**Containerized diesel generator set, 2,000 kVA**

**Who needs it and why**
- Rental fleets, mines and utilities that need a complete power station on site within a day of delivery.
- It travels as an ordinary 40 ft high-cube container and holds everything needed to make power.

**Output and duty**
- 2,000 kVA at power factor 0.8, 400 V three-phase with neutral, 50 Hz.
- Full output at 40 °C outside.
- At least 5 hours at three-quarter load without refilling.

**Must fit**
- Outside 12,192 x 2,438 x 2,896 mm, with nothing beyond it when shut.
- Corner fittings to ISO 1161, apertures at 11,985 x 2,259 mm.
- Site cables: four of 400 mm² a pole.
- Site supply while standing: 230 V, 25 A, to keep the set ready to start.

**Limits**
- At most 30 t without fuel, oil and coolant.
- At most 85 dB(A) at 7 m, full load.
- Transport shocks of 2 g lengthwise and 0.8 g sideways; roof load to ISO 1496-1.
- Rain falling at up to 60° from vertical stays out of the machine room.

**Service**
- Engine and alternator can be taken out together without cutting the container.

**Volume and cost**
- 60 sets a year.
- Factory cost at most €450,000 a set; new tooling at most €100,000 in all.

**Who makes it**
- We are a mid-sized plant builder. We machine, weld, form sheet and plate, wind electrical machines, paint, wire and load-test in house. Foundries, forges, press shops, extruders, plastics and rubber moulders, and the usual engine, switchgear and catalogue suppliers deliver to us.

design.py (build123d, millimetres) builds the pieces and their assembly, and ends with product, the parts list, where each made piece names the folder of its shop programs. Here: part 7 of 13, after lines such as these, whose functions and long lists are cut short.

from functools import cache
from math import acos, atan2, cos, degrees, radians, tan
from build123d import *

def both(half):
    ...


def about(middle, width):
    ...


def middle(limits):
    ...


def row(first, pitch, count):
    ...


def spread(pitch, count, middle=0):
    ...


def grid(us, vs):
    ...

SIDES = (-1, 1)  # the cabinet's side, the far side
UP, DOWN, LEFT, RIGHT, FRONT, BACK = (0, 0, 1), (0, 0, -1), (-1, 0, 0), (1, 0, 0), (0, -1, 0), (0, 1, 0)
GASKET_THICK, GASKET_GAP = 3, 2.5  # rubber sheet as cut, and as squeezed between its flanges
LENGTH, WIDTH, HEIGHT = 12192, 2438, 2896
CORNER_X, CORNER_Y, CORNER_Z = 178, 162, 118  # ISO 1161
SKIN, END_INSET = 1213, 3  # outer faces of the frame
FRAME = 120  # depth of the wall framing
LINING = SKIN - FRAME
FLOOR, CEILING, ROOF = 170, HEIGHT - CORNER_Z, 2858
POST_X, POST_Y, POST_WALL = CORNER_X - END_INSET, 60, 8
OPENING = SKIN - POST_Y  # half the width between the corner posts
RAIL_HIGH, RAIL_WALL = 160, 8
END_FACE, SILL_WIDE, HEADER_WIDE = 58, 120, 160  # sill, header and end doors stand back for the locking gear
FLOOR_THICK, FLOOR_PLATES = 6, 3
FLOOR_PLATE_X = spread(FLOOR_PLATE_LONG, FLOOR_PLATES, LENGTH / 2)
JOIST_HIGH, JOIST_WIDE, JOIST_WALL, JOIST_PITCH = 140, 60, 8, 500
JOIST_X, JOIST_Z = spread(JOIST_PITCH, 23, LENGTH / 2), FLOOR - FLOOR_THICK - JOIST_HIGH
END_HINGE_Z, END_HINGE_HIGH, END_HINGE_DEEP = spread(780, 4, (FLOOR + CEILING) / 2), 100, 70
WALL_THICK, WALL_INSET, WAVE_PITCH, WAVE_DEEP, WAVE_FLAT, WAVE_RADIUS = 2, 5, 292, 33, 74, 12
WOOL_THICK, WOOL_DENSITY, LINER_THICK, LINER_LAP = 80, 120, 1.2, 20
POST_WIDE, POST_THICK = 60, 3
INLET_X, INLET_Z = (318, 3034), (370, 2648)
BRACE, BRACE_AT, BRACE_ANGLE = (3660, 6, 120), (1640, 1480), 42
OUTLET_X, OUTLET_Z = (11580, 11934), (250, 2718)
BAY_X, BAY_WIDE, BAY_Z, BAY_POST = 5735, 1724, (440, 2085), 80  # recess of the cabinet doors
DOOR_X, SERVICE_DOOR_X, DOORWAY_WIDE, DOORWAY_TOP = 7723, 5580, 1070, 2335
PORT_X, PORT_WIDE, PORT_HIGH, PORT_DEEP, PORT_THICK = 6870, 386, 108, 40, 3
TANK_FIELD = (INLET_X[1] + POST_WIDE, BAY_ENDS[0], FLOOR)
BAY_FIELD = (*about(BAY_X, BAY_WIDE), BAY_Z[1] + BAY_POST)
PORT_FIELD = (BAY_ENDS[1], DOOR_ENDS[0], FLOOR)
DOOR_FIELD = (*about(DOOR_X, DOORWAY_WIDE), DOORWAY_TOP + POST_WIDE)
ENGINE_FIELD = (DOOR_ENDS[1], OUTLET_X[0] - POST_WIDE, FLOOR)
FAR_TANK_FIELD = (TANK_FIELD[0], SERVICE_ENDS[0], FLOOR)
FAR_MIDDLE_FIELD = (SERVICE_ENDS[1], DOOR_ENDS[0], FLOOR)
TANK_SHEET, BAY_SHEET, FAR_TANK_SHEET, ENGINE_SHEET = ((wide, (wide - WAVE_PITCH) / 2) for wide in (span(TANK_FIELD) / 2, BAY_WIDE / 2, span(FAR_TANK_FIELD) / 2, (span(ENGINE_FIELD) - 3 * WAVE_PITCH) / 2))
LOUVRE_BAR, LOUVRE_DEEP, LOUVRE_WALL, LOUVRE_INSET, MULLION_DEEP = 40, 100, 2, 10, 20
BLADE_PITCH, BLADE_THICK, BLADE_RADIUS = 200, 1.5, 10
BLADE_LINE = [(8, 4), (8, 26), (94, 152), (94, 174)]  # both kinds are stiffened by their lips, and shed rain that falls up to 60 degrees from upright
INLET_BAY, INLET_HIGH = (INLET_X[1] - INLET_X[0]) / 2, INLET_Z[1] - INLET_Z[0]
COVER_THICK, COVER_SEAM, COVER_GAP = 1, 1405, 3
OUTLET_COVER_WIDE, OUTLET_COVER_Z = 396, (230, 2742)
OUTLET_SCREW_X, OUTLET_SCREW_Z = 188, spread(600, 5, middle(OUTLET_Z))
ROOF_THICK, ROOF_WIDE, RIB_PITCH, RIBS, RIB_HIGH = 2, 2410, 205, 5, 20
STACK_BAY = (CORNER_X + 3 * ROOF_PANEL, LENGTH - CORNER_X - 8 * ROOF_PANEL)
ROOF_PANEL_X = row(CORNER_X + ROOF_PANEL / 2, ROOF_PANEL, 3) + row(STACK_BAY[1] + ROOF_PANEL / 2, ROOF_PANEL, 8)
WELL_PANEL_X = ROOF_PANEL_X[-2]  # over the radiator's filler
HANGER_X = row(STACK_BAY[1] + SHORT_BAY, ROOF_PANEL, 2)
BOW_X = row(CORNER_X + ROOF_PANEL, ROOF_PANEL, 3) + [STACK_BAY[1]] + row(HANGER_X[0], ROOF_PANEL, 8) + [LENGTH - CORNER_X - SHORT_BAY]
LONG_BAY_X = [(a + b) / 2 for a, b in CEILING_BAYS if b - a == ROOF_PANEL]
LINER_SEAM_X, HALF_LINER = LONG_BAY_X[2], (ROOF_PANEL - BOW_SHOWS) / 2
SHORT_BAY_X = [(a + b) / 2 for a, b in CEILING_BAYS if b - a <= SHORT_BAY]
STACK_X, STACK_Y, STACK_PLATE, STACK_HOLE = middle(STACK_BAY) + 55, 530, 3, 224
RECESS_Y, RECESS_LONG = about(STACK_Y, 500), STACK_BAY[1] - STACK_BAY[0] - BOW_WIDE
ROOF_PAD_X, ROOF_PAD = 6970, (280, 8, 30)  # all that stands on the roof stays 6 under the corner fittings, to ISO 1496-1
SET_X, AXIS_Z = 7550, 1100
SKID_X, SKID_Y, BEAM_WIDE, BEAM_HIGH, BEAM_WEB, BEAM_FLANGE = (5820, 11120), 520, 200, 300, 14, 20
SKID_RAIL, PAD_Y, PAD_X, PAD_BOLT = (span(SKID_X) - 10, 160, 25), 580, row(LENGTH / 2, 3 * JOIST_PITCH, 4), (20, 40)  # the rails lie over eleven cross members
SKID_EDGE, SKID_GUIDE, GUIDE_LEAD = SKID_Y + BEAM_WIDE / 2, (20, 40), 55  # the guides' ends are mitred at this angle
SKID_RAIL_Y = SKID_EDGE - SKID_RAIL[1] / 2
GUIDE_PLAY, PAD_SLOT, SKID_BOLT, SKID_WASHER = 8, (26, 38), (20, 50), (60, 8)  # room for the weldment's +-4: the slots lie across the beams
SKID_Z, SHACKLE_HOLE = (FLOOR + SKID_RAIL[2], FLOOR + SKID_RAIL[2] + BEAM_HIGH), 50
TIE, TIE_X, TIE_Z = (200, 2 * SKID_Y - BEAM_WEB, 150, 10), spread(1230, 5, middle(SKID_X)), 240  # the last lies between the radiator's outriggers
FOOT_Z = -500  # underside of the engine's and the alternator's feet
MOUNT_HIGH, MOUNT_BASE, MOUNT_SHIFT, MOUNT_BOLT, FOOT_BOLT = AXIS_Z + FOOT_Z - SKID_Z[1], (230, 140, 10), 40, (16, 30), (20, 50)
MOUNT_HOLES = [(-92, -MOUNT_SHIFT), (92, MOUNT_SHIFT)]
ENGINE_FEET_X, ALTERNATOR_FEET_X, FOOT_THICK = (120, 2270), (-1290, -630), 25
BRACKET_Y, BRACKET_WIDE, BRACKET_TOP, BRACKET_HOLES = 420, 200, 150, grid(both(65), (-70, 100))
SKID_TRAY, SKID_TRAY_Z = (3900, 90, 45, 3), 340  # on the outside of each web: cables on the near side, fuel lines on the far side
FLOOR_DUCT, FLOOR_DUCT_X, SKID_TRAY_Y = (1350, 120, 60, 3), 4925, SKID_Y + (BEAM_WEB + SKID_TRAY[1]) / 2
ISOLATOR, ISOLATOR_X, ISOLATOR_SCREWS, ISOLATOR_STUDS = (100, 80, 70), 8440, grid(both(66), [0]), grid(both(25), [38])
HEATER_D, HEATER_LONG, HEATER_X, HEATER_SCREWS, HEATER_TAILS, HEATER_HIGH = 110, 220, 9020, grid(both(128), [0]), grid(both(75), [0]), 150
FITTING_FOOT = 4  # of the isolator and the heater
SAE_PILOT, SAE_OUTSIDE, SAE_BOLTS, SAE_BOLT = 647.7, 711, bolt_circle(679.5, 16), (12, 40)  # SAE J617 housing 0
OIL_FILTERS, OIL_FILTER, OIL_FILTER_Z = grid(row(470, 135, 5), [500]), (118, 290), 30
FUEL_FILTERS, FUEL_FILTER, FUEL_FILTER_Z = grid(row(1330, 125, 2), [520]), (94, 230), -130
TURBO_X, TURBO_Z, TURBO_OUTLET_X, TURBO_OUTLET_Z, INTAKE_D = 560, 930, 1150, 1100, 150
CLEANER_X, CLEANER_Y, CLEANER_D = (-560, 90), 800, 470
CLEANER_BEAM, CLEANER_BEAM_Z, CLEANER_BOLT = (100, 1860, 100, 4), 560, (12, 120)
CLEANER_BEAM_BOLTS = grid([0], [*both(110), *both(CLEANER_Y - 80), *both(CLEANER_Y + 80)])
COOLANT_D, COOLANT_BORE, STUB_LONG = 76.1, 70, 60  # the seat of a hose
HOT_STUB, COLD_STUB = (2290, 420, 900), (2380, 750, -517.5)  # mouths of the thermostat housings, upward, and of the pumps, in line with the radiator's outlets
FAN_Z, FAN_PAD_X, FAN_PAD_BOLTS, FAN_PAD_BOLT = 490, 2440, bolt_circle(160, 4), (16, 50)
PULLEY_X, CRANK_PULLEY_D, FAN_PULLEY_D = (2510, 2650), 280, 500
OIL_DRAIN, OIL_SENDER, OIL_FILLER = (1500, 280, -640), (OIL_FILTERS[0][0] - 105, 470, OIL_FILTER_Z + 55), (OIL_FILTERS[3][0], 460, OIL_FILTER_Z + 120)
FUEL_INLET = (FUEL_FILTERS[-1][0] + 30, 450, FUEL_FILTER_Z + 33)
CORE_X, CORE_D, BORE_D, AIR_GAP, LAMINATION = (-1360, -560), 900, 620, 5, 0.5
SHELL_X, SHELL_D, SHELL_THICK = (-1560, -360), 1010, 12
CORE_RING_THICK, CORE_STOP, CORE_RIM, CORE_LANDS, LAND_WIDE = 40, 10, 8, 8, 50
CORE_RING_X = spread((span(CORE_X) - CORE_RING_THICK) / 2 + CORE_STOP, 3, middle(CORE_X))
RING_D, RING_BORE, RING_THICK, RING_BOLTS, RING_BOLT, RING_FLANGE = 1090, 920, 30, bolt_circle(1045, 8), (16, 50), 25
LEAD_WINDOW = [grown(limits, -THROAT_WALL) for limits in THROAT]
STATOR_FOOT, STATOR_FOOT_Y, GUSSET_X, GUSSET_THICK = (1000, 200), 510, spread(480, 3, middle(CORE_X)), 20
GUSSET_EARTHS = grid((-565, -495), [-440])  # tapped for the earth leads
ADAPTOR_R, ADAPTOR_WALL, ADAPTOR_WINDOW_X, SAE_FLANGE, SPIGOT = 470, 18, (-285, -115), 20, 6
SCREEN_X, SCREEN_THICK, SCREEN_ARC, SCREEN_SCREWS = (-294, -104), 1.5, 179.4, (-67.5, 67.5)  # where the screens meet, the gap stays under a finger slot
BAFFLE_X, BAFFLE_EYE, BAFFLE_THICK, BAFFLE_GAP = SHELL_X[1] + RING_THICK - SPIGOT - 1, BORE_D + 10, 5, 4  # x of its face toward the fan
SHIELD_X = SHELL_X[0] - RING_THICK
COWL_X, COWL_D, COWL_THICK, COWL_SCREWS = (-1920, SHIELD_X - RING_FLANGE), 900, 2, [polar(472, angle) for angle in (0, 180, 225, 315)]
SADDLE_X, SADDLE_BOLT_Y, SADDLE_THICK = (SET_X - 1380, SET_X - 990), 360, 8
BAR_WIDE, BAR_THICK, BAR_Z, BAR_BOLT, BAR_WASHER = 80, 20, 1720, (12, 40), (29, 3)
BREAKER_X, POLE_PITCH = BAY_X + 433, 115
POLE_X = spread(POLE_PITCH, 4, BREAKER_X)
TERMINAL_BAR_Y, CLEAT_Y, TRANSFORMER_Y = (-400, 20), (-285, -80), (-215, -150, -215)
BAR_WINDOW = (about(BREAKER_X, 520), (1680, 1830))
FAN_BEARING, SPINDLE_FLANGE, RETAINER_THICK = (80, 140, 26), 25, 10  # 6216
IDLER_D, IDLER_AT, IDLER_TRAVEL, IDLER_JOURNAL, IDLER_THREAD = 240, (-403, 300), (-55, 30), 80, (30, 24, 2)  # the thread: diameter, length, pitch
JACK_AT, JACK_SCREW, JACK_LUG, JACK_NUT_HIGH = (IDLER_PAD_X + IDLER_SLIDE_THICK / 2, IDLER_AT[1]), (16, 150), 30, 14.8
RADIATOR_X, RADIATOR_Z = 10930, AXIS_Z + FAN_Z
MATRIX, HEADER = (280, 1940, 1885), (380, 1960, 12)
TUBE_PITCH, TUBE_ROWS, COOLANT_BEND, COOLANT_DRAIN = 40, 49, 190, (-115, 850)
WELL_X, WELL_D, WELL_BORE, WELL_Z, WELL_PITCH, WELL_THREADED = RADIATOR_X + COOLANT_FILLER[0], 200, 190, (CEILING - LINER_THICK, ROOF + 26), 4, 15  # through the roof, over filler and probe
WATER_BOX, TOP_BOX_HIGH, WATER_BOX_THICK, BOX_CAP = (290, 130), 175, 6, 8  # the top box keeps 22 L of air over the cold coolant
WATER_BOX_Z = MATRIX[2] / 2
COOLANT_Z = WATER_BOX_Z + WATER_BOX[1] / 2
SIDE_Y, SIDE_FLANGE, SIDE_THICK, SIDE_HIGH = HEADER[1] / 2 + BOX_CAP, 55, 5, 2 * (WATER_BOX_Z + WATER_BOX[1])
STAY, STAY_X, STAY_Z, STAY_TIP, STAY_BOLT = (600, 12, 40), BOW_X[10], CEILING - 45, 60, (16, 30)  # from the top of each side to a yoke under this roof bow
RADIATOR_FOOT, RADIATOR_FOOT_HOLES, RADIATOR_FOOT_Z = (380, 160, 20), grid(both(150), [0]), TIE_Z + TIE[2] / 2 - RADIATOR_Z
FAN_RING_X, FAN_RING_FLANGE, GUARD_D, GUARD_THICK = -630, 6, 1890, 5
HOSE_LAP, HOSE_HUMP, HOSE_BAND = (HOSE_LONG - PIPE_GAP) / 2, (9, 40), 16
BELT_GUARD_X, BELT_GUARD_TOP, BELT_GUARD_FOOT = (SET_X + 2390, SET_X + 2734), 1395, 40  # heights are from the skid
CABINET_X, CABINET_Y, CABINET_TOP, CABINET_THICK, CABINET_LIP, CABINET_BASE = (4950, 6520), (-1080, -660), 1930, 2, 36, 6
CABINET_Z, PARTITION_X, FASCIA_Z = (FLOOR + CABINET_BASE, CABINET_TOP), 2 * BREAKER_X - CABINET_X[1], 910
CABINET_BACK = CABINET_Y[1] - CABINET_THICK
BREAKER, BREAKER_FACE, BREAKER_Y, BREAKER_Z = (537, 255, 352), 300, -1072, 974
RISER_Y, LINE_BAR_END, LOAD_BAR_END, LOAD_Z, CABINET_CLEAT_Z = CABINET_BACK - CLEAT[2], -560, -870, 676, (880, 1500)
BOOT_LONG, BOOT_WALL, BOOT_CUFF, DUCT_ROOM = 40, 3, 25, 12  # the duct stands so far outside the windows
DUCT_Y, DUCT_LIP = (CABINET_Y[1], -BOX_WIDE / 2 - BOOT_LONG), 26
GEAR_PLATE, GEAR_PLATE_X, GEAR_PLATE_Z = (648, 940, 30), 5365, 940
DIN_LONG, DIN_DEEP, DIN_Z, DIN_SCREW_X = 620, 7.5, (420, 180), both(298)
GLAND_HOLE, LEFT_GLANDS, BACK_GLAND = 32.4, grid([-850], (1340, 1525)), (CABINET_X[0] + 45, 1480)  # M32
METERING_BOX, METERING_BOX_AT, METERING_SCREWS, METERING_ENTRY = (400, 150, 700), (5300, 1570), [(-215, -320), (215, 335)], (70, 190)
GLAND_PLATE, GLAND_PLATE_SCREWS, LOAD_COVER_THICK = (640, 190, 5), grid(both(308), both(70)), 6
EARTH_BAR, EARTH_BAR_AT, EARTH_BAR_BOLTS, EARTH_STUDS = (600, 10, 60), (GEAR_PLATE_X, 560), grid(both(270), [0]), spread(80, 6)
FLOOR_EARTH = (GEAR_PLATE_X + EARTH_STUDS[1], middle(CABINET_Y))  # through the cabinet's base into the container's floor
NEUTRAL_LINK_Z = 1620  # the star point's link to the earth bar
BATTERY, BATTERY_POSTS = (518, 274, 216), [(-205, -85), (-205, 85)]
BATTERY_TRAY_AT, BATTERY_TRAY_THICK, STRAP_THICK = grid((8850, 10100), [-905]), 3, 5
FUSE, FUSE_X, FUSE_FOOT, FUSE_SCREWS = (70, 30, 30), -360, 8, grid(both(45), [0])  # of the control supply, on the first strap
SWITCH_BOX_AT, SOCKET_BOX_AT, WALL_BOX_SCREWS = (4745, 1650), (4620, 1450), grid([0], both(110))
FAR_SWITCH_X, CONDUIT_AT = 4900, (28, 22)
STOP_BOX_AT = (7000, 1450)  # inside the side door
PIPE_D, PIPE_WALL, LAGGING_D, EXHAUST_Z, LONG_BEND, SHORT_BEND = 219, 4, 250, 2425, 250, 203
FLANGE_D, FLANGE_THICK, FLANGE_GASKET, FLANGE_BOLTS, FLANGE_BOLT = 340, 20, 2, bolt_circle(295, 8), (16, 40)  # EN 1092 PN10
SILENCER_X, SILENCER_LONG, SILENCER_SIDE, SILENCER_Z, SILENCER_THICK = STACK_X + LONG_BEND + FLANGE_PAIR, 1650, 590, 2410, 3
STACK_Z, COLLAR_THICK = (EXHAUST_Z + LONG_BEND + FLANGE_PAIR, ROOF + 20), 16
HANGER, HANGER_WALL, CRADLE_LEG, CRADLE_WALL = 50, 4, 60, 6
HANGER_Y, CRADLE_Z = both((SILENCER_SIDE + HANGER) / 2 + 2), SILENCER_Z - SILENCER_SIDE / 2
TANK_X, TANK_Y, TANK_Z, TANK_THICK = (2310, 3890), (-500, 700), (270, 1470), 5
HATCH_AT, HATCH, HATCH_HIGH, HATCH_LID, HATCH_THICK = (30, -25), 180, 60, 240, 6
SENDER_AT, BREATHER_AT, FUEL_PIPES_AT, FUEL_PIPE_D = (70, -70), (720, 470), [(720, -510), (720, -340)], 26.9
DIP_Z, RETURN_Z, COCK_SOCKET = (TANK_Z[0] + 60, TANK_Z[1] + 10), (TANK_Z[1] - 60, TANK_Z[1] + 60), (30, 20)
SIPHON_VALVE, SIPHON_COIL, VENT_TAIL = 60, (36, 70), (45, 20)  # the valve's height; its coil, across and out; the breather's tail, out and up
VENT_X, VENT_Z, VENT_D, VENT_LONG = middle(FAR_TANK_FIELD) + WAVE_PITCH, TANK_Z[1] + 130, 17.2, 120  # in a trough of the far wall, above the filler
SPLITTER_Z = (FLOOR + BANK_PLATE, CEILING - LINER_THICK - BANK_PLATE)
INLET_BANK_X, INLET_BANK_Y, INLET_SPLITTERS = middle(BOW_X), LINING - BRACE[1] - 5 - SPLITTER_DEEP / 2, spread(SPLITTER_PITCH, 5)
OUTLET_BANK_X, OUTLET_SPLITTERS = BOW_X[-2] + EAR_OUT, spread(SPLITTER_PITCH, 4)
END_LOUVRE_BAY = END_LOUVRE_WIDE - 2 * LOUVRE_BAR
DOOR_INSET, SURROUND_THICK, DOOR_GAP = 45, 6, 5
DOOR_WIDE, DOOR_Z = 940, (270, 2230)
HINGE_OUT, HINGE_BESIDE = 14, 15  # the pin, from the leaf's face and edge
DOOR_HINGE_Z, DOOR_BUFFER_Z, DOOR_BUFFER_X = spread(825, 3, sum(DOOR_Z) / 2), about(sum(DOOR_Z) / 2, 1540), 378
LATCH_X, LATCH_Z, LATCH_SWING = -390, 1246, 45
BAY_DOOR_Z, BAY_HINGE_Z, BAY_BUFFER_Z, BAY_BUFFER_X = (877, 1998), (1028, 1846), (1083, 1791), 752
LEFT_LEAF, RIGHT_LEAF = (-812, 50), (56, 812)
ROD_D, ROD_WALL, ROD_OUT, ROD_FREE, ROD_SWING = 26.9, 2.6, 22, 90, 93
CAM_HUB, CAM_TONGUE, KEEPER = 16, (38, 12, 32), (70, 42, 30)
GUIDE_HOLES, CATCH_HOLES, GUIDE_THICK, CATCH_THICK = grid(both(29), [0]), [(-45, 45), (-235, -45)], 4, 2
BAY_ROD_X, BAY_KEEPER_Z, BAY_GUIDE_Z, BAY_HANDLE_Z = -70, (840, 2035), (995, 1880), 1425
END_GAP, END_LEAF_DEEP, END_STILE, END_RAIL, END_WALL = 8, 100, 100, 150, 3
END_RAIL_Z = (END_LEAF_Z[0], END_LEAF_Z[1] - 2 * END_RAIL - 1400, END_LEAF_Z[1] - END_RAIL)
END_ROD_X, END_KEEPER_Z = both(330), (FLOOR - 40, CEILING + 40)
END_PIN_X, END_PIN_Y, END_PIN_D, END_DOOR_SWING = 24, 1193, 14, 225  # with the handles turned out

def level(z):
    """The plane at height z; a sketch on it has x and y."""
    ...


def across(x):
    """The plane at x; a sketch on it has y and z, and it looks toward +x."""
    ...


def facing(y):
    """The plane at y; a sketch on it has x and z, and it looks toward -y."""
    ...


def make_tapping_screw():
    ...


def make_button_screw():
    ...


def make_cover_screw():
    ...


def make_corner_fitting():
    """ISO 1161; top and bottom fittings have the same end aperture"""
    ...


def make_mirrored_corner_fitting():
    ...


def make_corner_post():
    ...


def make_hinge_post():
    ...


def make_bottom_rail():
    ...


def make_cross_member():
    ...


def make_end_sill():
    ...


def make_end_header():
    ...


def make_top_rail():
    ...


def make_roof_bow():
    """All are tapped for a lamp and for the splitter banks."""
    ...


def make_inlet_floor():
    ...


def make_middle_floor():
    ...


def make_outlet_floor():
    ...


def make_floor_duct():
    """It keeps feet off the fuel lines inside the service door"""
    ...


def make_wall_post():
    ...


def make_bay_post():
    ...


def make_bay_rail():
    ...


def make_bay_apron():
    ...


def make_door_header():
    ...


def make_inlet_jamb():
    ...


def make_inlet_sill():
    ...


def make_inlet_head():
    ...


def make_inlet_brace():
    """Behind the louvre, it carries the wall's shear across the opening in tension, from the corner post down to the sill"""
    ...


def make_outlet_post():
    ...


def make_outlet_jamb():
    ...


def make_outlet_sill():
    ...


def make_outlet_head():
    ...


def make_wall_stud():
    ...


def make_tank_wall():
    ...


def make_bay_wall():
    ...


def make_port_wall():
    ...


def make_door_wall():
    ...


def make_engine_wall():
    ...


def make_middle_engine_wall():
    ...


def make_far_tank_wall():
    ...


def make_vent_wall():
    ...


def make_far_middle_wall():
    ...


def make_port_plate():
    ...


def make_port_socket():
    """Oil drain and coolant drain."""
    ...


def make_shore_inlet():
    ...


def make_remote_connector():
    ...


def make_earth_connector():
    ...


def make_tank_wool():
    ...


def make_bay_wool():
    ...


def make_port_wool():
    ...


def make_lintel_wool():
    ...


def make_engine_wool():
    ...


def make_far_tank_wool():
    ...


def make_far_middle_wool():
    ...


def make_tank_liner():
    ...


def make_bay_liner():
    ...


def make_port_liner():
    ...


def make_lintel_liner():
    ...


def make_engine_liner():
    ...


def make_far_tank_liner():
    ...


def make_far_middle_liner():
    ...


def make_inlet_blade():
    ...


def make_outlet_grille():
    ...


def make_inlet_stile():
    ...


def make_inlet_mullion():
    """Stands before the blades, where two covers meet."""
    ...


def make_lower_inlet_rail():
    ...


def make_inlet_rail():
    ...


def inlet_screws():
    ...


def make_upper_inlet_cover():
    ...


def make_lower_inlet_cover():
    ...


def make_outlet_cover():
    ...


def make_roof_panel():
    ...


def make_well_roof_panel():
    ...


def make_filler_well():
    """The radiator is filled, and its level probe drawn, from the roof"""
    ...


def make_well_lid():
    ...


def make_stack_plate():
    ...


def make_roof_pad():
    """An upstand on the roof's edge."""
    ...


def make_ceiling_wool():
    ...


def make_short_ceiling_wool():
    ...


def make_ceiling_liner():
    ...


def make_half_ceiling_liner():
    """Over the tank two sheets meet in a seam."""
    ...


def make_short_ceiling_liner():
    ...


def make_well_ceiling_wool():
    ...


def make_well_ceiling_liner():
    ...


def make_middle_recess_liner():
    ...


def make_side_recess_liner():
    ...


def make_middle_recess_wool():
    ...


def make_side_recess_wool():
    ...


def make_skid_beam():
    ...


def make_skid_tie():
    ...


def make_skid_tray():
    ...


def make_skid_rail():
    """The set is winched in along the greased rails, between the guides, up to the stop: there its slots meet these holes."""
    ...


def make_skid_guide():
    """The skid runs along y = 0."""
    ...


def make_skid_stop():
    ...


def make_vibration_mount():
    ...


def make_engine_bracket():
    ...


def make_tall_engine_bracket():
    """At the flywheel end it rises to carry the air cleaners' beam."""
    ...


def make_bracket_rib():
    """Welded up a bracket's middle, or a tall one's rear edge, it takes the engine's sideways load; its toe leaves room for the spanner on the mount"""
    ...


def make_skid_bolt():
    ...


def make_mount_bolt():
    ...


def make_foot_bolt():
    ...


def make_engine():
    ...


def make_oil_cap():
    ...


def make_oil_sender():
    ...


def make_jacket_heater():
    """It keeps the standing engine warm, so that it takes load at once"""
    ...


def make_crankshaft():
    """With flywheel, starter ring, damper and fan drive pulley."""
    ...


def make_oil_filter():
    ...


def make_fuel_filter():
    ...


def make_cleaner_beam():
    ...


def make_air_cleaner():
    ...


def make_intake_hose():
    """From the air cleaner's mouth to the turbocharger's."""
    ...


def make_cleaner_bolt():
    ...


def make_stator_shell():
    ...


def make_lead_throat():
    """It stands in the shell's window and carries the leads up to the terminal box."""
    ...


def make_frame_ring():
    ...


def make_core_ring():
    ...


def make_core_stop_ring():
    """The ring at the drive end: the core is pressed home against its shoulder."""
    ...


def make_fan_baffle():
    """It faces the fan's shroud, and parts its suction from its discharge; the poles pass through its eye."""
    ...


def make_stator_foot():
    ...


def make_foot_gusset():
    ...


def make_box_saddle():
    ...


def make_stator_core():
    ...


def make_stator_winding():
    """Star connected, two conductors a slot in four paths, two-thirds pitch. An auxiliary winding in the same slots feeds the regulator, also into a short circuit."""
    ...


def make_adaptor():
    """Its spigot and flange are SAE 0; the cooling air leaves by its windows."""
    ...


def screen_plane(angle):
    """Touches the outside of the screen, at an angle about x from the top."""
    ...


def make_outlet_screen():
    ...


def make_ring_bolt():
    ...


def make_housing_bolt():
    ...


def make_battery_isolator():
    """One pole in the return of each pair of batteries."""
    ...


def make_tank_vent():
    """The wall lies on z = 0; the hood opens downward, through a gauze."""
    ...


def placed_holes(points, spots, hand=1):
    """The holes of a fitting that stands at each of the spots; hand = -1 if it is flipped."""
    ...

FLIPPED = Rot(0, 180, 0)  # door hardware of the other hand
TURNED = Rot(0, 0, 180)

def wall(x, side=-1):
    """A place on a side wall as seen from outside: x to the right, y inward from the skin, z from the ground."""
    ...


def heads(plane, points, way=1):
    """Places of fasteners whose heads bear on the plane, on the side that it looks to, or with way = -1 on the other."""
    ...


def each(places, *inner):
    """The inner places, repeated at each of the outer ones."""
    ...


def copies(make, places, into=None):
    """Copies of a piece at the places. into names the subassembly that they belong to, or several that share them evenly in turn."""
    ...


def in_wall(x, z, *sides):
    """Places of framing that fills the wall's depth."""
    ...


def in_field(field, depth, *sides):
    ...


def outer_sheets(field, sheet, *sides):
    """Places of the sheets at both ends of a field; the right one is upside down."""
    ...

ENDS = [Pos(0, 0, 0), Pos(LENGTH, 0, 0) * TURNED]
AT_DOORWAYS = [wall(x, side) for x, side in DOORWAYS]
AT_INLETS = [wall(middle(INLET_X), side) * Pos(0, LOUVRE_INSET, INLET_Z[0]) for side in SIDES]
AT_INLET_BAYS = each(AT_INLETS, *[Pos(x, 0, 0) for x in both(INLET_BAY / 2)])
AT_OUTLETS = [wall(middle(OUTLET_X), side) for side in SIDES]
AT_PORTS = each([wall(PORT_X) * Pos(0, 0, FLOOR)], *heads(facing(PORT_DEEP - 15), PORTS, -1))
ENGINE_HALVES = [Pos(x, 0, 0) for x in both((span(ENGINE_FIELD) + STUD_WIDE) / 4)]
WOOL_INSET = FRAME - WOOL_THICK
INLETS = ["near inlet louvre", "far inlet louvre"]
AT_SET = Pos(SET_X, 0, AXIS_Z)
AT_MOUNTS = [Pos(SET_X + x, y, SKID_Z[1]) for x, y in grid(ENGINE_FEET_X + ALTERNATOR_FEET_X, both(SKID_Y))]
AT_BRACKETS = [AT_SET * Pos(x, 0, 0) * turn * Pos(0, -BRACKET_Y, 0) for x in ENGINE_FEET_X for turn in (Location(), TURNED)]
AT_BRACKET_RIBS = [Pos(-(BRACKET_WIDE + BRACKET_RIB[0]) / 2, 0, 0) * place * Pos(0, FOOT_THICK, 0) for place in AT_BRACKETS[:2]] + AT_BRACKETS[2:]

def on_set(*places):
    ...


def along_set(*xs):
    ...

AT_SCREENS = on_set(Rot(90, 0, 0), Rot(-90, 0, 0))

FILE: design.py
def along_fan(*xs):
    return on_set(*[Pos(x, 0, FAN_Z) for x in xs])


def on_radiator(*places):
    return each([Pos(RADIATOR_X, 0, RADIATOR_Z)], *places)


AT_FAN_BEARINGS = each(along_fan(PULLEY_X[0], PULLEY_X[1] - FAN_BEARING[2]), across(0).location)
AT_HEADERS = on_radiator(Rot(180, 0, 0), Location())
AT_RADIATOR_SIDES = on_radiator(TURNED * Pos(0, SIDE_Y, 0), Pos(0, SIDE_Y, 0))
WATER_BOXES, FAN_GUARDS, BELT_GUARDS = ["bottom water box", "top water box"], ["near fan guard", "far fan guard"], ["near belt guard", "far belt guard"]
BOX_ENDS = [turn * Pos(0, HEADER[1] / 2, WATER_BOX_Z) for turn in (Location(), TURNED)]
AT_RADIATOR_FEET = each(AT_RADIATOR_SIDES, Pos(0, 0, RADIATOR_FOOT_Z))
AT_RADIATOR_TOP = on_radiator(Pos(0, 0, WATER_BOX_Z + TOP_BOX_HIGH))
AT_STAYS = [Pos(STAY_X, 0, STAY_Z) * Rot(turn, 0, 0) * Pos(0, SIDE_Y - STAY[1] / 2, 0) for turn in (180, 0)]
AT_BELT_GUARD = Pos(middle(BELT_GUARD_X), 0, SKID_Z[1])
AT_IDLER = AT_SET * Pos(0, *IDLER_AT)
AT_JACK_SCREW = AT_SET * heads(facing(0), [JACK_AT], -1)[0]
AT_PIPE_BRACKETS = on_set(*[Pos(HOT_STUB[0], 0, HOT_STUB[2] - STUB_LONG) * turn * Pos(0, HOT_STUB[1], 0) for turn in (TURNED, Location())])
AT_HOSES = on_set(*heads(level(HOT_STUB[2] - HOSE_LAP), grid(HOT_STUB[:1], both(HOT_STUB[1]))), *heads(across(COLD_STUB[0] - HOSE_LAP), grid(both(COLD_STUB[1]), COLD_STUB[2:])))
STUBS = grid(both(HOT_STUB[1]), [RADIATOR_Z + COOLANT_Z])
GUARD_X = FAN_RING_X - FAN_RING_FLANGE - GUARD_THICK
VALVES = ["oil drain", "coolant drain", "fuel cock", "tank cock"]
AT_VALVES = on_set(Plane(OIL_DRAIN, UP, BACK).location) + each(AT_HEADERS[:1], Pos(*COOLANT_DRAIN, SIDE_HIGH / 2) * TURNED)
AT_VALVES += on_set(Plane(FUEL_INLET, UP, RIGHT).location)
AT_ISOLATOR, AT_HEATER = (Pos(x, -SKID_Y - MOUNT_SHIFT, SKID_Z[1]) for x in (ISOLATOR_X, HEATER_X))


AT_CABINET = Pos(middle(CABINET_X), middle(CABINET_Y), 0)
AT_PANEL = Pos(BREAKER_X, CABINET_Y[0] - CABINET_THICK, 0)
AT_BREAKER = Pos(BREAKER_X, BREAKER_Y, BREAKER_Z)
AT_POLES = [Pos(x, BREAKER_Y, BREAKER_Z) for x in POLE_X]
AT_CABINET_CLEATS = heads(facing(CABINET_BACK), grid([BREAKER_X], CABINET_CLEAT_Z))
AT_BRAIDS = [Pos(x, (TERMINAL_BAR_Y[0] + LINE_BAR_END) / 2, BAR_Z + BAR_THICK) for x in POLE_X]
AT_DUCT = Pos(BREAKER_X, middle(DUCT_Y), BAR_WINDOW[1][1] + DUCT_ROOM)
AT_GEAR = Pos(GEAR_PLATE_X, CABINET_BACK - GEAR_PLATE[2], GEAR_PLATE_Z)
AT_GLANDS = heads(facing(CABINET_Y[1]), [BACK_GLAND], -1) + heads(across(CABINET_X[0]), LEFT_GLANDS, -1)
AT_EARTH_LUGS = heads(facing(CABINET_BACK - EARTH_BAR[1]), placed_holes(grid(EARTH_STUDS, [0]), [EARTH_BAR_AT]))
AT_EARTH_LUGS += heads(facing(RISER_Y - BAR_THICK), [(POLE_X[-1], NEUTRAL_LINK_Z)])
AT_EARTH_LUGS += on_set(*heads(across(GUSSET_X[0] - GUSSET_THICK / 2), GUSSET_EARTHS, -1)) + heads(level(CABINET_Z[0]), [FLOOR_EARTH])
AT_LOAD_COVER = heads(facing(CABINET_Y[0]), [(BREAKER_X, LOAD_Z)])[0]
AT_GLAND_PLATE = AT_LOAD_COVER * Pos(0, 0, LOAD_COVER_THICK + GASKET_GAP)
AT_METERING_BOX = Pos(METERING_BOX_AT[0], CABINET_Y[1], METERING_BOX_AT[1])
AT_BATTERY_TRAYS, BATTERY_TRAYS = heads(level(FLOOR + BATTERY_TRAY_THICK), BATTERY_TRAY_AT), ["first battery tray", "second battery tray"]
AT_BATTERIES = each(AT_BATTERY_TRAYS, *[Pos(x, 0, 0) for x in both(BATTERY[0] / 2)])
AT_FUSE = AT_BATTERY_TRAYS[0] * Pos(FUSE_X, 0, BATTERY[2] + STRAP_THICK)
LAMPS = ["inlet lamp", "engine lamp"]
AT_WALL_BOXES = [Pos(FAR_SWITCH_X, LINING - LINER_THICK, SWITCH_BOX_AT[1]) * TURNED] + [Pos(x, LINER_THICK - LINING, z) for x, z in (SWITCH_BOX_AT, SOCKET_BOX_AT, STOP_BOX_AT)]


def on_rail(rail, *xs):
    return [AT_GEAR * Pos(x, -DIN_DEEP, DIN_Z[rail]) for x in xs]


def in_exhausts(*places):
    return each([Pos(0, y, 0) for y in both(STACK_Y)], *places)


def on_tank(*places):
    return each([Pos(middle(TANK_X), middle(TANK_Y), 0)], *places)


LINES = ["near exhaust", "far exhaust"]
# Flanged joints: z = 0 is the tapped face, and +z points to the plain flange
AT_STACK_JOINT = Pos(STACK_X, 0, STACK_Z[0] - FLANGE_THICK) * Rot(180, 0, 0)
AT_OUTLET_JOINT = Pos(SILENCER_X - FLANGE_THICK, 0, EXHAUST_Z) * Rot(0, -90, 0)
AT_TURBO_JOINT = Pos(SET_X + TURBO_OUTLET_X, 0, AXIS_Z + TURBO_OUTLET_Z)
AT_JOINTS = in_exhausts(AT_STACK_JOINT, AT_OUTLET_JOINT, AT_TURBO_JOINT)
AT_STACK_ELBOWS = in_exhausts(AT_STACK_JOINT * Pos(0, 0, FLANGE_GASKET + FLANGE_THICK))
AT_TURBO_ELBOWS = in_exhausts(AT_TURBO_JOINT * Pos(0, 0, FLANGE_GASKET + FLANGE_THICK) * TURNED)
AT_CRADLES = in_exhausts(*[Pos(x - HANGER / 2, 0, CRADLE_Z - CRADLE_LEG) for x in HANGER_X])
AT_RAIN_CAPS, RAIN_CAPS = in_exhausts(Pos(STACK_X, 0, STACK_Z[1])), ["near rain cap", "far rain cap"]
AT_HATCH = on_tank(Pos(*HATCH_AT, TANK_Z[1] + HATCH_HIGH))
AT_VALVES += on_tank(Pos(*FUEL_PIPES_AT[0], DIP_Z[1] + COCK_SOCKET[1] + SIPHON_VALVE))


INLET_BANKS = ["near splitters", "far splitters"]
BANKS = [*INLET_BANKS, "outlet splitters"]
AT_INLET_BANKS = [Pos(INLET_BANK_X, 0, 0) * turn * Pos(0, -INLET_BANK_Y, 0) for turn in (Location(), TURNED)]
AT_OUTLET_BANK = [Pos(OUTLET_BANK_X, 0, 0) * Rot(0, 0, 90)]
AT_INLET_SPLITTERS = each(AT_INLET_BANKS, *[Pos(x, 0, SPLITTER_Z[0]) for x in INLET_SPLITTERS])
AT_OUTLET_SPLITTERS = each(AT_OUTLET_BANK, *[Pos(x, 0, SPLITTER_Z[0]) for x in OUTLET_SPLITTERS])
BANK_PLATES = [Pos(0, 0, FLOOR), Pos(0, 0, SPLITTER_Z[1])]
AT_END_LOUVRE = Pos(LENGTH - END_FACE, 0, FLOOR) * Rot(0, 0, 90)
END_STILE_X = spread(END_LOUVRE_BAY + LOUVRE_BAR, 2)


DOORS, LATCHES = ["side door", "far door", "service door"], ["side door latch", "far door latch", "service door latch"]
BAY_DOORS, END_DOORS = ["left cabinet door", "right cabinet door"], ["far end door", "near end door"]
RODS = ["cabinet rod"] + [f"end door rod {k}" for k in (1, 2, 3, 4)]
ROD_DOORS = [BAY_DOORS[0]] + [door for door in END_DOORS for _ in END_ROD_X]
HANDS = [FLIPPED, Location()]
AT_DOORS = each(AT_DOORWAYS, Pos(0, DOOR_INSET, 0))
AT_DOOR_HINGES = each(AT_DOORS, *[Pos(DOOR_WIDE / 2 + HINGE_BESIDE, 0, z) for z in DOOR_HINGE_Z])
AT_LATCHES = each(AT_DOORS, Pos(LATCH_X, 0, LATCH_Z))
AT_BAY = wall(BAY_X) * Pos(0, DOOR_INSET, 0)
AT_BAY_HINGES = [AT_BAY * Pos(side * (RIGHT_LEAF[1] + HINGE_BESIDE), 0, z) * hand for side, hand in zip(SIDES, HANDS) for z in BAY_HINGE_Z]
AT_END = Pos(END_FACE, 0, 0) * Rot(0, 0, -90)
AT_END_DOORS = [AT_END * Pos(x, 0, 0) for x in both(OPENING / 2)]
AT_END_HINGES = [AT_END * Pos(side * END_PIN_Y, END_PIN_X - END_FACE, z) * hand for side, hand in zip(SIDES, HANDS) for z in END_HINGE_Z]
# Each locking rod: its foot on the ground, its hand, and the heights of its keepers, guides and handle
ROD_SETS = [(AT_BAY * Pos(BAY_ROD_X, -ROD_OUT, 0), HANDS[1], BAY_KEEPER_Z, BAY_GUIDE_Z, BAY_HANDLE_Z)]
ROD_SETS += [(door * Pos(x, -ROD_OUT, 0), hand, END_KEEPER_Z, [z + END_RAIL / 2 for z in END_RAIL_Z[::2]], END_RAIL_Z[1] + END_RAIL / 2) for door in AT_END_DOORS for x, hand in zip(END_ROD_X, HANDS)]
AT_RODS = [foot * Pos(0, 0, keepers[0] + CAM_TONGUE[2] / 2 + CAM_HUB) for foot, _, keepers, _, _ in ROD_SETS]
AT_CAMS = [foot * Pos(0, 0, z) * turn for foot, _, keepers, _, _ in ROD_SETS for z, turn in zip(keepers, HANDS[::-1])]
AT_KEEPERS = [foot * Pos(0, 0, z) * hand for foot, hand, keepers, _, _ in ROD_SETS for z in keepers]
AT_GUIDES = [foot * Pos(0, 0, z) for foot, _, _, guides, _ in ROD_SETS for z in guides]
AT_HANDLES = [foot * Pos(0, 0, z) * hand for foot, hand, _, _, z in ROD_SETS]
GUIDE_SCREWS, CATCH_SCREWS = heads(facing(ROD_OUT - GUIDE_THICK), GUIDE_HOLES), heads(facing(ROD_OUT - CATCH_THICK), CATCH_HOLES)


if __name__ == "__main__":
    assembly = Compound(children=[
        *copies(make_corner_fitting, each(ENDS, Pos(0, -WIDTH / 2, 0)), "base"),  # Corner fitting
        *copies(make_mirrored_corner_fitting, each(ENDS, Pos(0, WIDTH / 2, 0)), "base"),  # Mirrored corner fitting
        *copies(make_corner_fitting, each(ENDS, Pos(0, WIDTH / 2, HEIGHT) * Rot(180, 0, 0)), "top"),  # Corner fitting
        *copies(make_mirrored_corner_fitting, each(ENDS, Pos(0, -WIDTH / 2, HEIGHT) * Rot(180, 0, 0)), "top"),  # Mirrored corner fitting
        *copies(make_bottom_rail, [wall(LENGTH / 2, side) * Pos(0, POST_Y, FLOOR - RAIL_HIGH) for side in SIDES]),  # Bottom rail
        *copies(make_end_sill, each(ENDS, Pos(END_FACE + SILL_WIDE / 2, 0, JOIST_Z))),  # End sill
        *copies(make_cross_member, [Pos(x + JOIST_WIDE / 2, 0, JOIST_Z) for x in JOIST_X]),  # Cross member
        *copies(make_inlet_floor, [Pos(FLOOR_PLATE_X[0], 0, FLOOR - FLOOR_THICK)]),  # Inlet floor
        *copies(make_middle_floor, [Pos(FLOOR_PLATE_X[1], 0, FLOOR - FLOOR_THICK)]),  # Middle floor
        *copies(make_outlet_floor, [Pos(FLOOR_PLATE_X[2], 0, FLOOR - FLOOR_THICK)]),  # Outlet floor
        *copies(make_floor_duct, [Pos(FLOOR_DUCT_X, SKID_TRAY_Y, FLOOR)]),  # Floor duct
        *copies(make_hinge_post, [Pos(CORNER_X - POST_X / 2, y, CORNER_Z) for y in both(SKIN - POST_Y / 2)]),  # Hinge post
        *copies(make_corner_post, [Pos(LENGTH - CORNER_X + POST_X / 2, y, CORNER_Z) for y in both(SKIN - POST_Y / 2)]),  # Corner post
        *copies(make_top_rail, in_wall(LENGTH / 2, CEILING, *SIDES)),  # Top rail
        *copies(make_end_header, each(ENDS, Pos(END_FACE + HEADER_WIDE / 2, 0, CEILING))),  # End header
        *copies(make_roof_bow, [Pos(x, 0, CEILING) for x in BOW_X]),  # Roof bow
        *copies(make_wall_post, in_wall(INLET_X[1] + POST_WIDE / 2, FLOOR, *SIDES) + each(AT_DOORWAYS, *[Pos(x, FRAME / 2, FLOOR) for x in both((DOORWAY_WIDE + POST_WIDE) / 2)])),  # Wall post
        *copies(make_door_header, each(AT_DOORWAYS, Pos(0, FRAME / 2, DOORWAY_TOP))),  # Door header
        *copies(make_bay_post, [wall(x) * Pos(0, FRAME / 2, FLOOR) for x in about(BAY_X, BAY_WIDE + BAY_POST)]),  # Bay post
        *copies(make_bay_rail, in_wall(BAY_X, BAY_Z[0] - BAY_POST, -1) + in_wall(BAY_X, BAY_Z[1], -1)),  # Bay rail
        *copies(make_bay_apron, [wall(BAY_X) * Pos(0, 0, FLOOR)]),  # Bay apron
        *copies(make_inlet_jamb, in_wall((CORNER_X + INLET_X[0]) / 2, FLOOR, *SIDES)),  # Inlet jamb
        *copies(make_inlet_sill, in_wall(middle(INLET_X), FLOOR, *SIDES)),  # Inlet sill
        *copies(make_inlet_head, in_wall(middle(INLET_X), INLET_Z[1], *SIDES)),  # Inlet head
        *copies(make_inlet_brace, [Pos(BRACE_AT[0], y, BRACE_AT[1]) * Rot(0, BRACE_ANGLE, 0) for y in both(LINING - BRACE[1] / 2)]),  # Inlet brace
        *copies(make_outlet_post, [Pos(OUTLET_X[0] - POST_WIDE / 2, y, FLOOR) for y in both(SKIN - FRAME / 2)]),  # Outlet post
        *copies(make_outlet_jamb, [Pos((OUTLET_X[1] + LENGTH - CORNER_X) / 2, y, FLOOR) * TURNED for y in both(SKIN - FRAME / 2)]),  # Outlet jamb
        *copies(make_outlet_sill, in_wall(middle(OUTLET_X), FLOOR, *SIDES)),  # Outlet sill
        *copies(make_outlet_head, in_wall(middle(OUTLET_X), OUTLET_Z[1], *SIDES)),  # Outlet head
        *copies(make_wall_stud, in_field(ENGINE_FIELD, FRAME - WOOL_THICK / 2, *SIDES)),  # Wall stud
        *copies(make_tank_wall, outer_sheets(TANK_FIELD, TANK_SHEET, -1)),  # Tank wall
        *copies(make_bay_wall, outer_sheets(BAY_FIELD, BAY_SHEET, -1)),  # Bay wall
        *copies(make_port_wall, in_field(PORT_FIELD, WALL_INSET, -1)),  # Port wall
        *copies(make_door_wall, each(AT_DOORWAYS, Pos(0, WALL_INSET, DOOR_FIELD[2]))),  # Door wall
        *copies(make_engine_wall, outer_sheets(ENGINE_FIELD, ENGINE_SHEET, *SIDES)),  # Engine wall
        *copies(make_middle_engine_wall, in_field(ENGINE_FIELD, WALL_INSET, *SIDES)),  # Middle engine wall
        *copies(make_vent_wall, outer_sheets(FAR_TANK_FIELD, FAR_TANK_SHEET, 1)[:1]),  # Vent wall
        *copies(make_far_tank_wall, outer_sheets(FAR_TANK_FIELD, FAR_TANK_SHEET, 1)[1:]),  # Far tank wall

        *copies(make_tank_vent, each([wall(VENT_X, 1)], *heads(facing(WALL_INSET + WAVE_DEEP), [(0, VENT_Z)]))),  # Tank vent
        *copies(make_far_middle_wall, in_field(FAR_MIDDLE_FIELD, WALL_INSET, 1)),  # Far middle wall
        *copies(make_port_plate, [wall(PORT_X) * Pos(0, PORT_DEEP, FLOOR) * TURNED]),  # Port plate
        *copies(make_shore_inlet, AT_PORTS[:1]),  # Shore inlet
        *copies(make_remote_connector, AT_PORTS[1:2]),  # Remote connector
        *copies(make_earth_connector, AT_PORTS[2:3]),  # Earth connector
        *copies(make_port_socket, AT_PORTS[3:]),  # Port socket
        *copies(make_inlet_stile, each(AT_INLETS, *[Pos(x, LOUVRE_DEEP / 2, 0) for x in both(INLET_BAY - LOUVRE_BAR / 2)]), INLETS),  # Inlet stile
        *copies(make_inlet_mullion, each(AT_INLETS, Pos(0, MULLION_DEEP / 2, LOUVRE_BAR)), INLETS),  # Inlet mullion
        *copies(make_lower_inlet_rail, each(AT_INLETS, Pos(0, LOUVRE_DEEP / 2, 0)), INLETS),  # Lower inlet rail
        *copies(make_inlet_rail, each(AT_INLETS, Pos(0, LOUVRE_DEEP / 2, INLET_HIGH - LOUVRE_BAR)), INLETS),  # Inlet rail
        *copies(make_inlet_blade, each(AT_INLETS, *[Pos(0, MULLION_DEEP + BLADE_THICK - BLADE_LINE[0][0], z) for z in row(LOUVRE_BAR, BLADE_PITCH, 11)]), INLETS),  # Inlet blade
        *copies(make_outlet_grille, each(AT_OUTLETS, Pos(0, LOUVRE_INSET, OUTLET_Z[0]))),  # Outlet grille
        *copies(make_upper_inlet_cover, AT_INLET_BAYS),  # Upper inlet cover
        *copies(make_lower_inlet_cover, AT_INLET_BAYS),  # Lower inlet cover
        *copies(make_outlet_cover, each(AT_OUTLETS, Pos(0, 0, OUTLET_COVER_Z[0]))),  # Outlet cover
        *copies(make_tapping_screw, each(AT_INLET_BAYS, *heads(facing(-COVER_THICK), inlet_screws())), "covers"),  # Tapping screw
        *copies(make_cover_screw, each(AT_OUTLETS, *heads(facing(-COVER_THICK), grid(both(OUTLET_SCREW_X), OUTLET_SCREW_Z))), "covers"),  # Cover screw
        *copies(make_roof_panel, [Pos(x, 0, ROOF) for x in ROOF_PANEL_X if x != WELL_PANEL_X]),  # Roof panel
        *copies(make_well_roof_panel, [Pos(WELL_PANEL_X, 0, ROOF)]),  # Well roof panel
        *copies(make_filler_well, [Pos(WELL_X, 0, WELL_Z[0])]),  # Filler well
        *copies(make_well_lid, [Pos(WELL_X, 0, WELL_Z[1])]),  # Well lid
        *copies(make_stack_plate, [Pos(middle(STACK_BAY), 0, ROOF)]),  # Stack plate
        *copies(make_roof_pad, [Pos(ROOF_PAD_X, -ROOF_WIDE / 2, ROOF + ROOF_THICK)]),  # Roof pad
        *copies(make_tank_wool, in_field(TANK_FIELD, WOOL_INSET, -1)),  # Tank wool
        *copies(make_bay_wool, in_field(BAY_FIELD, WOOL_INSET, -1)),  # Bay wool
        *copies(make_port_wool, in_field(PORT_FIELD, WOOL_INSET, -1)),  # Port wool
        *copies(make_lintel_wool, each(AT_DOORWAYS, Pos(0, WOOL_INSET, DOOR_FIELD[2]))),  # Lintel wool
        *copies(make_engine_wool, each(in_field(ENGINE_FIELD, WOOL_INSET, *SIDES), *ENGINE_HALVES)),  # Engine wool
        *copies(make_far_tank_wool, in_field(FAR_TANK_FIELD, WOOL_INSET, 1)),  # Far tank wool
        *copies(make_far_middle_wool, in_field(FAR_MIDDLE_FIELD, WOOL_INSET, 1)),  # Far middle wool
        *copies(make_tank_liner, in_field(TANK_FIELD, FRAME, -1)),  # Tank liner
        *copies(make_bay_liner, in_field(BAY_FIELD, FRAME, -1)),  # Bay liner
        *copies(make_port_liner, in_field(PORT_FIELD, FRAME, -1)),  # Port liner
        *copies(make_lintel_liner, each(AT_DOORWAYS, Pos(0, FRAME, DOOR_FIELD[2]))),  # Lintel liner
        *copies(make_engine_liner, each(in_field(ENGINE_FIELD, FRAME, *SIDES), *ENGINE_HALVES)),  # Engine liner
        *copies(make_far_tank_liner, in_field(FAR_TANK_FIELD, FRAME, 1)),  # Far tank liner
        *copies(make_far_middle_liner, in_field(FAR_MIDDLE_FIELD, FRAME, 1)),  # Far middle liner
        *copies(make_ceiling_wool, [Pos(x, 0, CEILING) for x in LONG_BAY_X[:-1]]),  # Ceiling wool
        *copies(make_well_ceiling_wool, [Pos(LONG_BAY_X[-1], 0, CEILING)]),  # Well ceiling wool
        *copies(make_short_ceiling_wool, [Pos(x, 0, CEILING) for x in SHORT_BAY_X]),  # Short ceiling wool
        *copies(make_ceiling_liner, [Pos(x, 0, CEILING - LINER_THICK) for x in LONG_BAY_X[:-1] if x != LINER_SEAM_X]),  # Ceiling liner
        *copies(make_half_ceiling_liner, [Pos(x, 0, CEILING - LINER_THICK) for x in about(LINER_SEAM_X, HALF_LINER)]),  # Half ceiling liner
        *copies(make_well_ceiling_liner, [Pos(LONG_BAY_X[-1], 0, CEILING - LINER_THICK)]),  # Well ceiling liner
        *copies(make_short_ceiling_liner, [Pos(x, 0, CEILING - LINER_THICK) for x in SHORT_BAY_X]),  # Short ceiling liner
        *copies(make_middle_recess_wool, [Pos(middle(STACK_BAY), 0, CEILING + LINER_THICK)]),  # Middle recess wool
        *copies(make_side_recess_wool, [Pos(middle(STACK_BAY), y, CEILING + LINER_THICK) for y in both((LINING + RECESS_Y[1]) / 2)]),  # Side recess wool
        *copies(make_middle_recess_liner, [Pos(middle(STACK_BAY), 0, CEILING)]),  # Middle recess liner
        *copies(make_side_recess_liner, [Pos(middle(STACK_BAY), y, CEILING) for y in both((LINING + RECESS_Y[1]) / 2)]),  # Side recess liner

        *copies(make_skid_rail, [Pos(middle(SKID_X), 0, FLOOR + SKID_RAIL[2] / 2) * Rot(turn, 0, 0) * Pos(0, SKID_RAIL_Y, 0) for turn in (180, 0)]),  # Skid rail
        *copies(make_skid_guide, [Pos(middle(SKID_X), 0, FLOOR) * turn * Pos(0, SKID_EDGE + GUIDE_PLAY, 0) for turn in (TURNED, Location())]),  # Skid guide
        *copies(make_skid_stop, [Pos(SKID_X[0] - SKID_GUIDE[0] / 2, 0, FLOOR)]),  # Skid stop
        *copies(make_skid_beam, [Pos(middle(SKID_X), y, SKID_Z[0]) for y in both(SKID_Y)]),  # Skid beam
        *copies(make_skid_tie, [Pos(x, 0, TIE_Z) for x in TIE_X]),  # Skid tie
        *copies(make_skid_tray, [Pos(middle(SKID_X), y, SKID_TRAY_Z) for y in both(SKID_TRAY_Y)]),  # Skid tray
        *copies(make_skid_bolt, heads(level(SKID_Z[0] + BEAM_FLANGE), grid(PAD_X, both(PAD_Y)))),  # Skid bolt
        *copies(make_vibration_mount, AT_MOUNTS),  # Vibration mount
        *copies(make_mount_bolt, each(AT_MOUNTS, *heads(level(MOUNT_BASE[2]), MOUNT_HOLES)), "mounts"),  # Mount bolt
        *copies(make_foot_bolt, each(AT_MOUNTS, Pos(0, 0, MOUNT_HIGH + FOOT_THICK)), ["engine feet", "alternator feet"]),  # Foot bolt
        *copies(make_tall_engine_bracket, AT_BRACKETS[:2]),  # Tall engine bracket
        *copies(make_engine_bracket, AT_BRACKETS[2:]),  # Engine bracket
        *copies(make_bracket_rib, AT_BRACKET_RIBS),  # Bracket rib
        *copies(make_foot_bolt, each(AT_BRACKETS, *heads(facing(-FOOT_THICK), BRACKET_HOLES)), "brackets"),  # Foot bolt
        *copies(make_engine, [AT_SET]),  # Engine
        *copies(make_crankshaft, [AT_SET], "crankshaft"),  # Crankshaft
        *copies(make_oil_filter, on_set(*heads(level(OIL_FILTER_Z), OIL_FILTERS))),  # Oil filter
        *copies(make_fuel_filter, on_set(*heads(level(FUEL_FILTER_Z), FUEL_FILTERS))),  # Fuel filter
        *copies(make_oil_cap, on_set(Pos(OIL_FILLER))),  # Oil cap
        *copies(make_oil_sender, on_set(*heads(across(OIL_SENDER[0]), [OIL_SENDER[1:]], -1))),  # Oil sender
        *copies(make_jacket_heater, [AT_HEATER]),  # Jacket heater
        *copies(make_battery_isolator, [AT_ISOLATOR]),  # Battery isolator
        *copies(make_button_screw, each([AT_HEATER], *heads(level(FITTING_FOOT), HEATER_SCREWS)) + each([AT_ISOLATOR], *heads(level(FITTING_FOOT), ISOLATOR_SCREWS)), "skid"),  # Button screw
        *copies(make_cleaner_beam, on_set(Pos(CLEANER_BEAM[0] / 2, 0, CLEANER_BEAM_Z))),  # Cleaner beam
        *copies(make_cleaner_bolt, each(on_set(Pos(CLEANER_BEAM[0] / 2, 0, CLEANER_BEAM_Z)), *heads(level(CLEANER_BEAM[2]), CLEANER_BEAM_BOLTS[:2]), *heads(level(0), CLEANER_BEAM_BOLTS[2:], -1))),  # Cleaner bolt
        *copies(make_air_cleaner, on_set(*[Pos(0, y, TURBO_Z) for y in both(CLEANER_Y)])),  # Air cleaner
        *copies(make_intake_hose, on_set(*[Pos(CLEANER_X[1] + 30, side * CLEANER_Y, TURBO_Z) * Rot(90 - 90 * side, 0, 0) for side in SIDES])),  # Intake hose

        *copies(make_stator_shell, along_set(SHELL_X[0])),  # Stator shell
        *copies(make_frame_ring, along_set(SHIELD_X, SHELL_X[1])),  # Frame ring
        *copies(make_core_ring, along_set(*[x - CORE_RING_THICK / 2 for x in CORE_RING_X[:-1]])),  # Core ring
        *copies(make_core_stop_ring, along_set(CORE_RING_X[-1] - CORE_RING_THICK / 2)),  # Core stop ring
        *copies(make_fan_baffle, along_set(BAFFLE_X - BAFFLE_THICK)),  # Fan baffle
        *copies(make_stator_foot, each(along_set(middle(CORE_X)), Pos(0, -STATOR_FOOT_Y, FOOT_Z), TURNED * Pos(0, -STATOR_FOOT_Y, FOOT_Z))),  # Stator foot
        *copies(make_foot_gusset, each(along_set(*GUSSET_X), Location(), TURNED)),  # Foot gusset
        *copies(make_box_saddle, [Pos(x, 0, AXIS_Z) * TURNED for x in SADDLE_X]),  # Box saddle
        *copies(make_lead_throat, on_set(Pos(*map(middle, LEAD_WINDOW)))),  # Lead throat
        *copies(make_stator_core, along_set(CORE_X[0])),  # Stator core
        *copies(make_stator_winding, along_set(CORE_X[0])),  # Stator winding
        *copies(make_adaptor, [AT_SET]),  # Adaptor
        *copies(make_ring_bolt, on_set(*heads(across(SHELL_X[1] + RING_THICK + RING_FLANGE), RING_BOLTS), *heads(across(COWL_X[1]), RING_BOLTS, -1)), "alternator"),  # Ring bolt
        *copies(make_housing_bolt, on_set(*heads(across(-SAE_FLANGE), SAE_BOLTS, -1))),  # Housing bolt
        *copies(make_outlet_screen, AT_SCREENS),  # Outlet screen
        *copies(make_button_screw, each(AT_SCREENS, *[heads(screen_plane(angle), [(middle(SCREEN_X), 0)])[0] for angle in SCREEN_SCREWS]), "screens"),  # Button screw
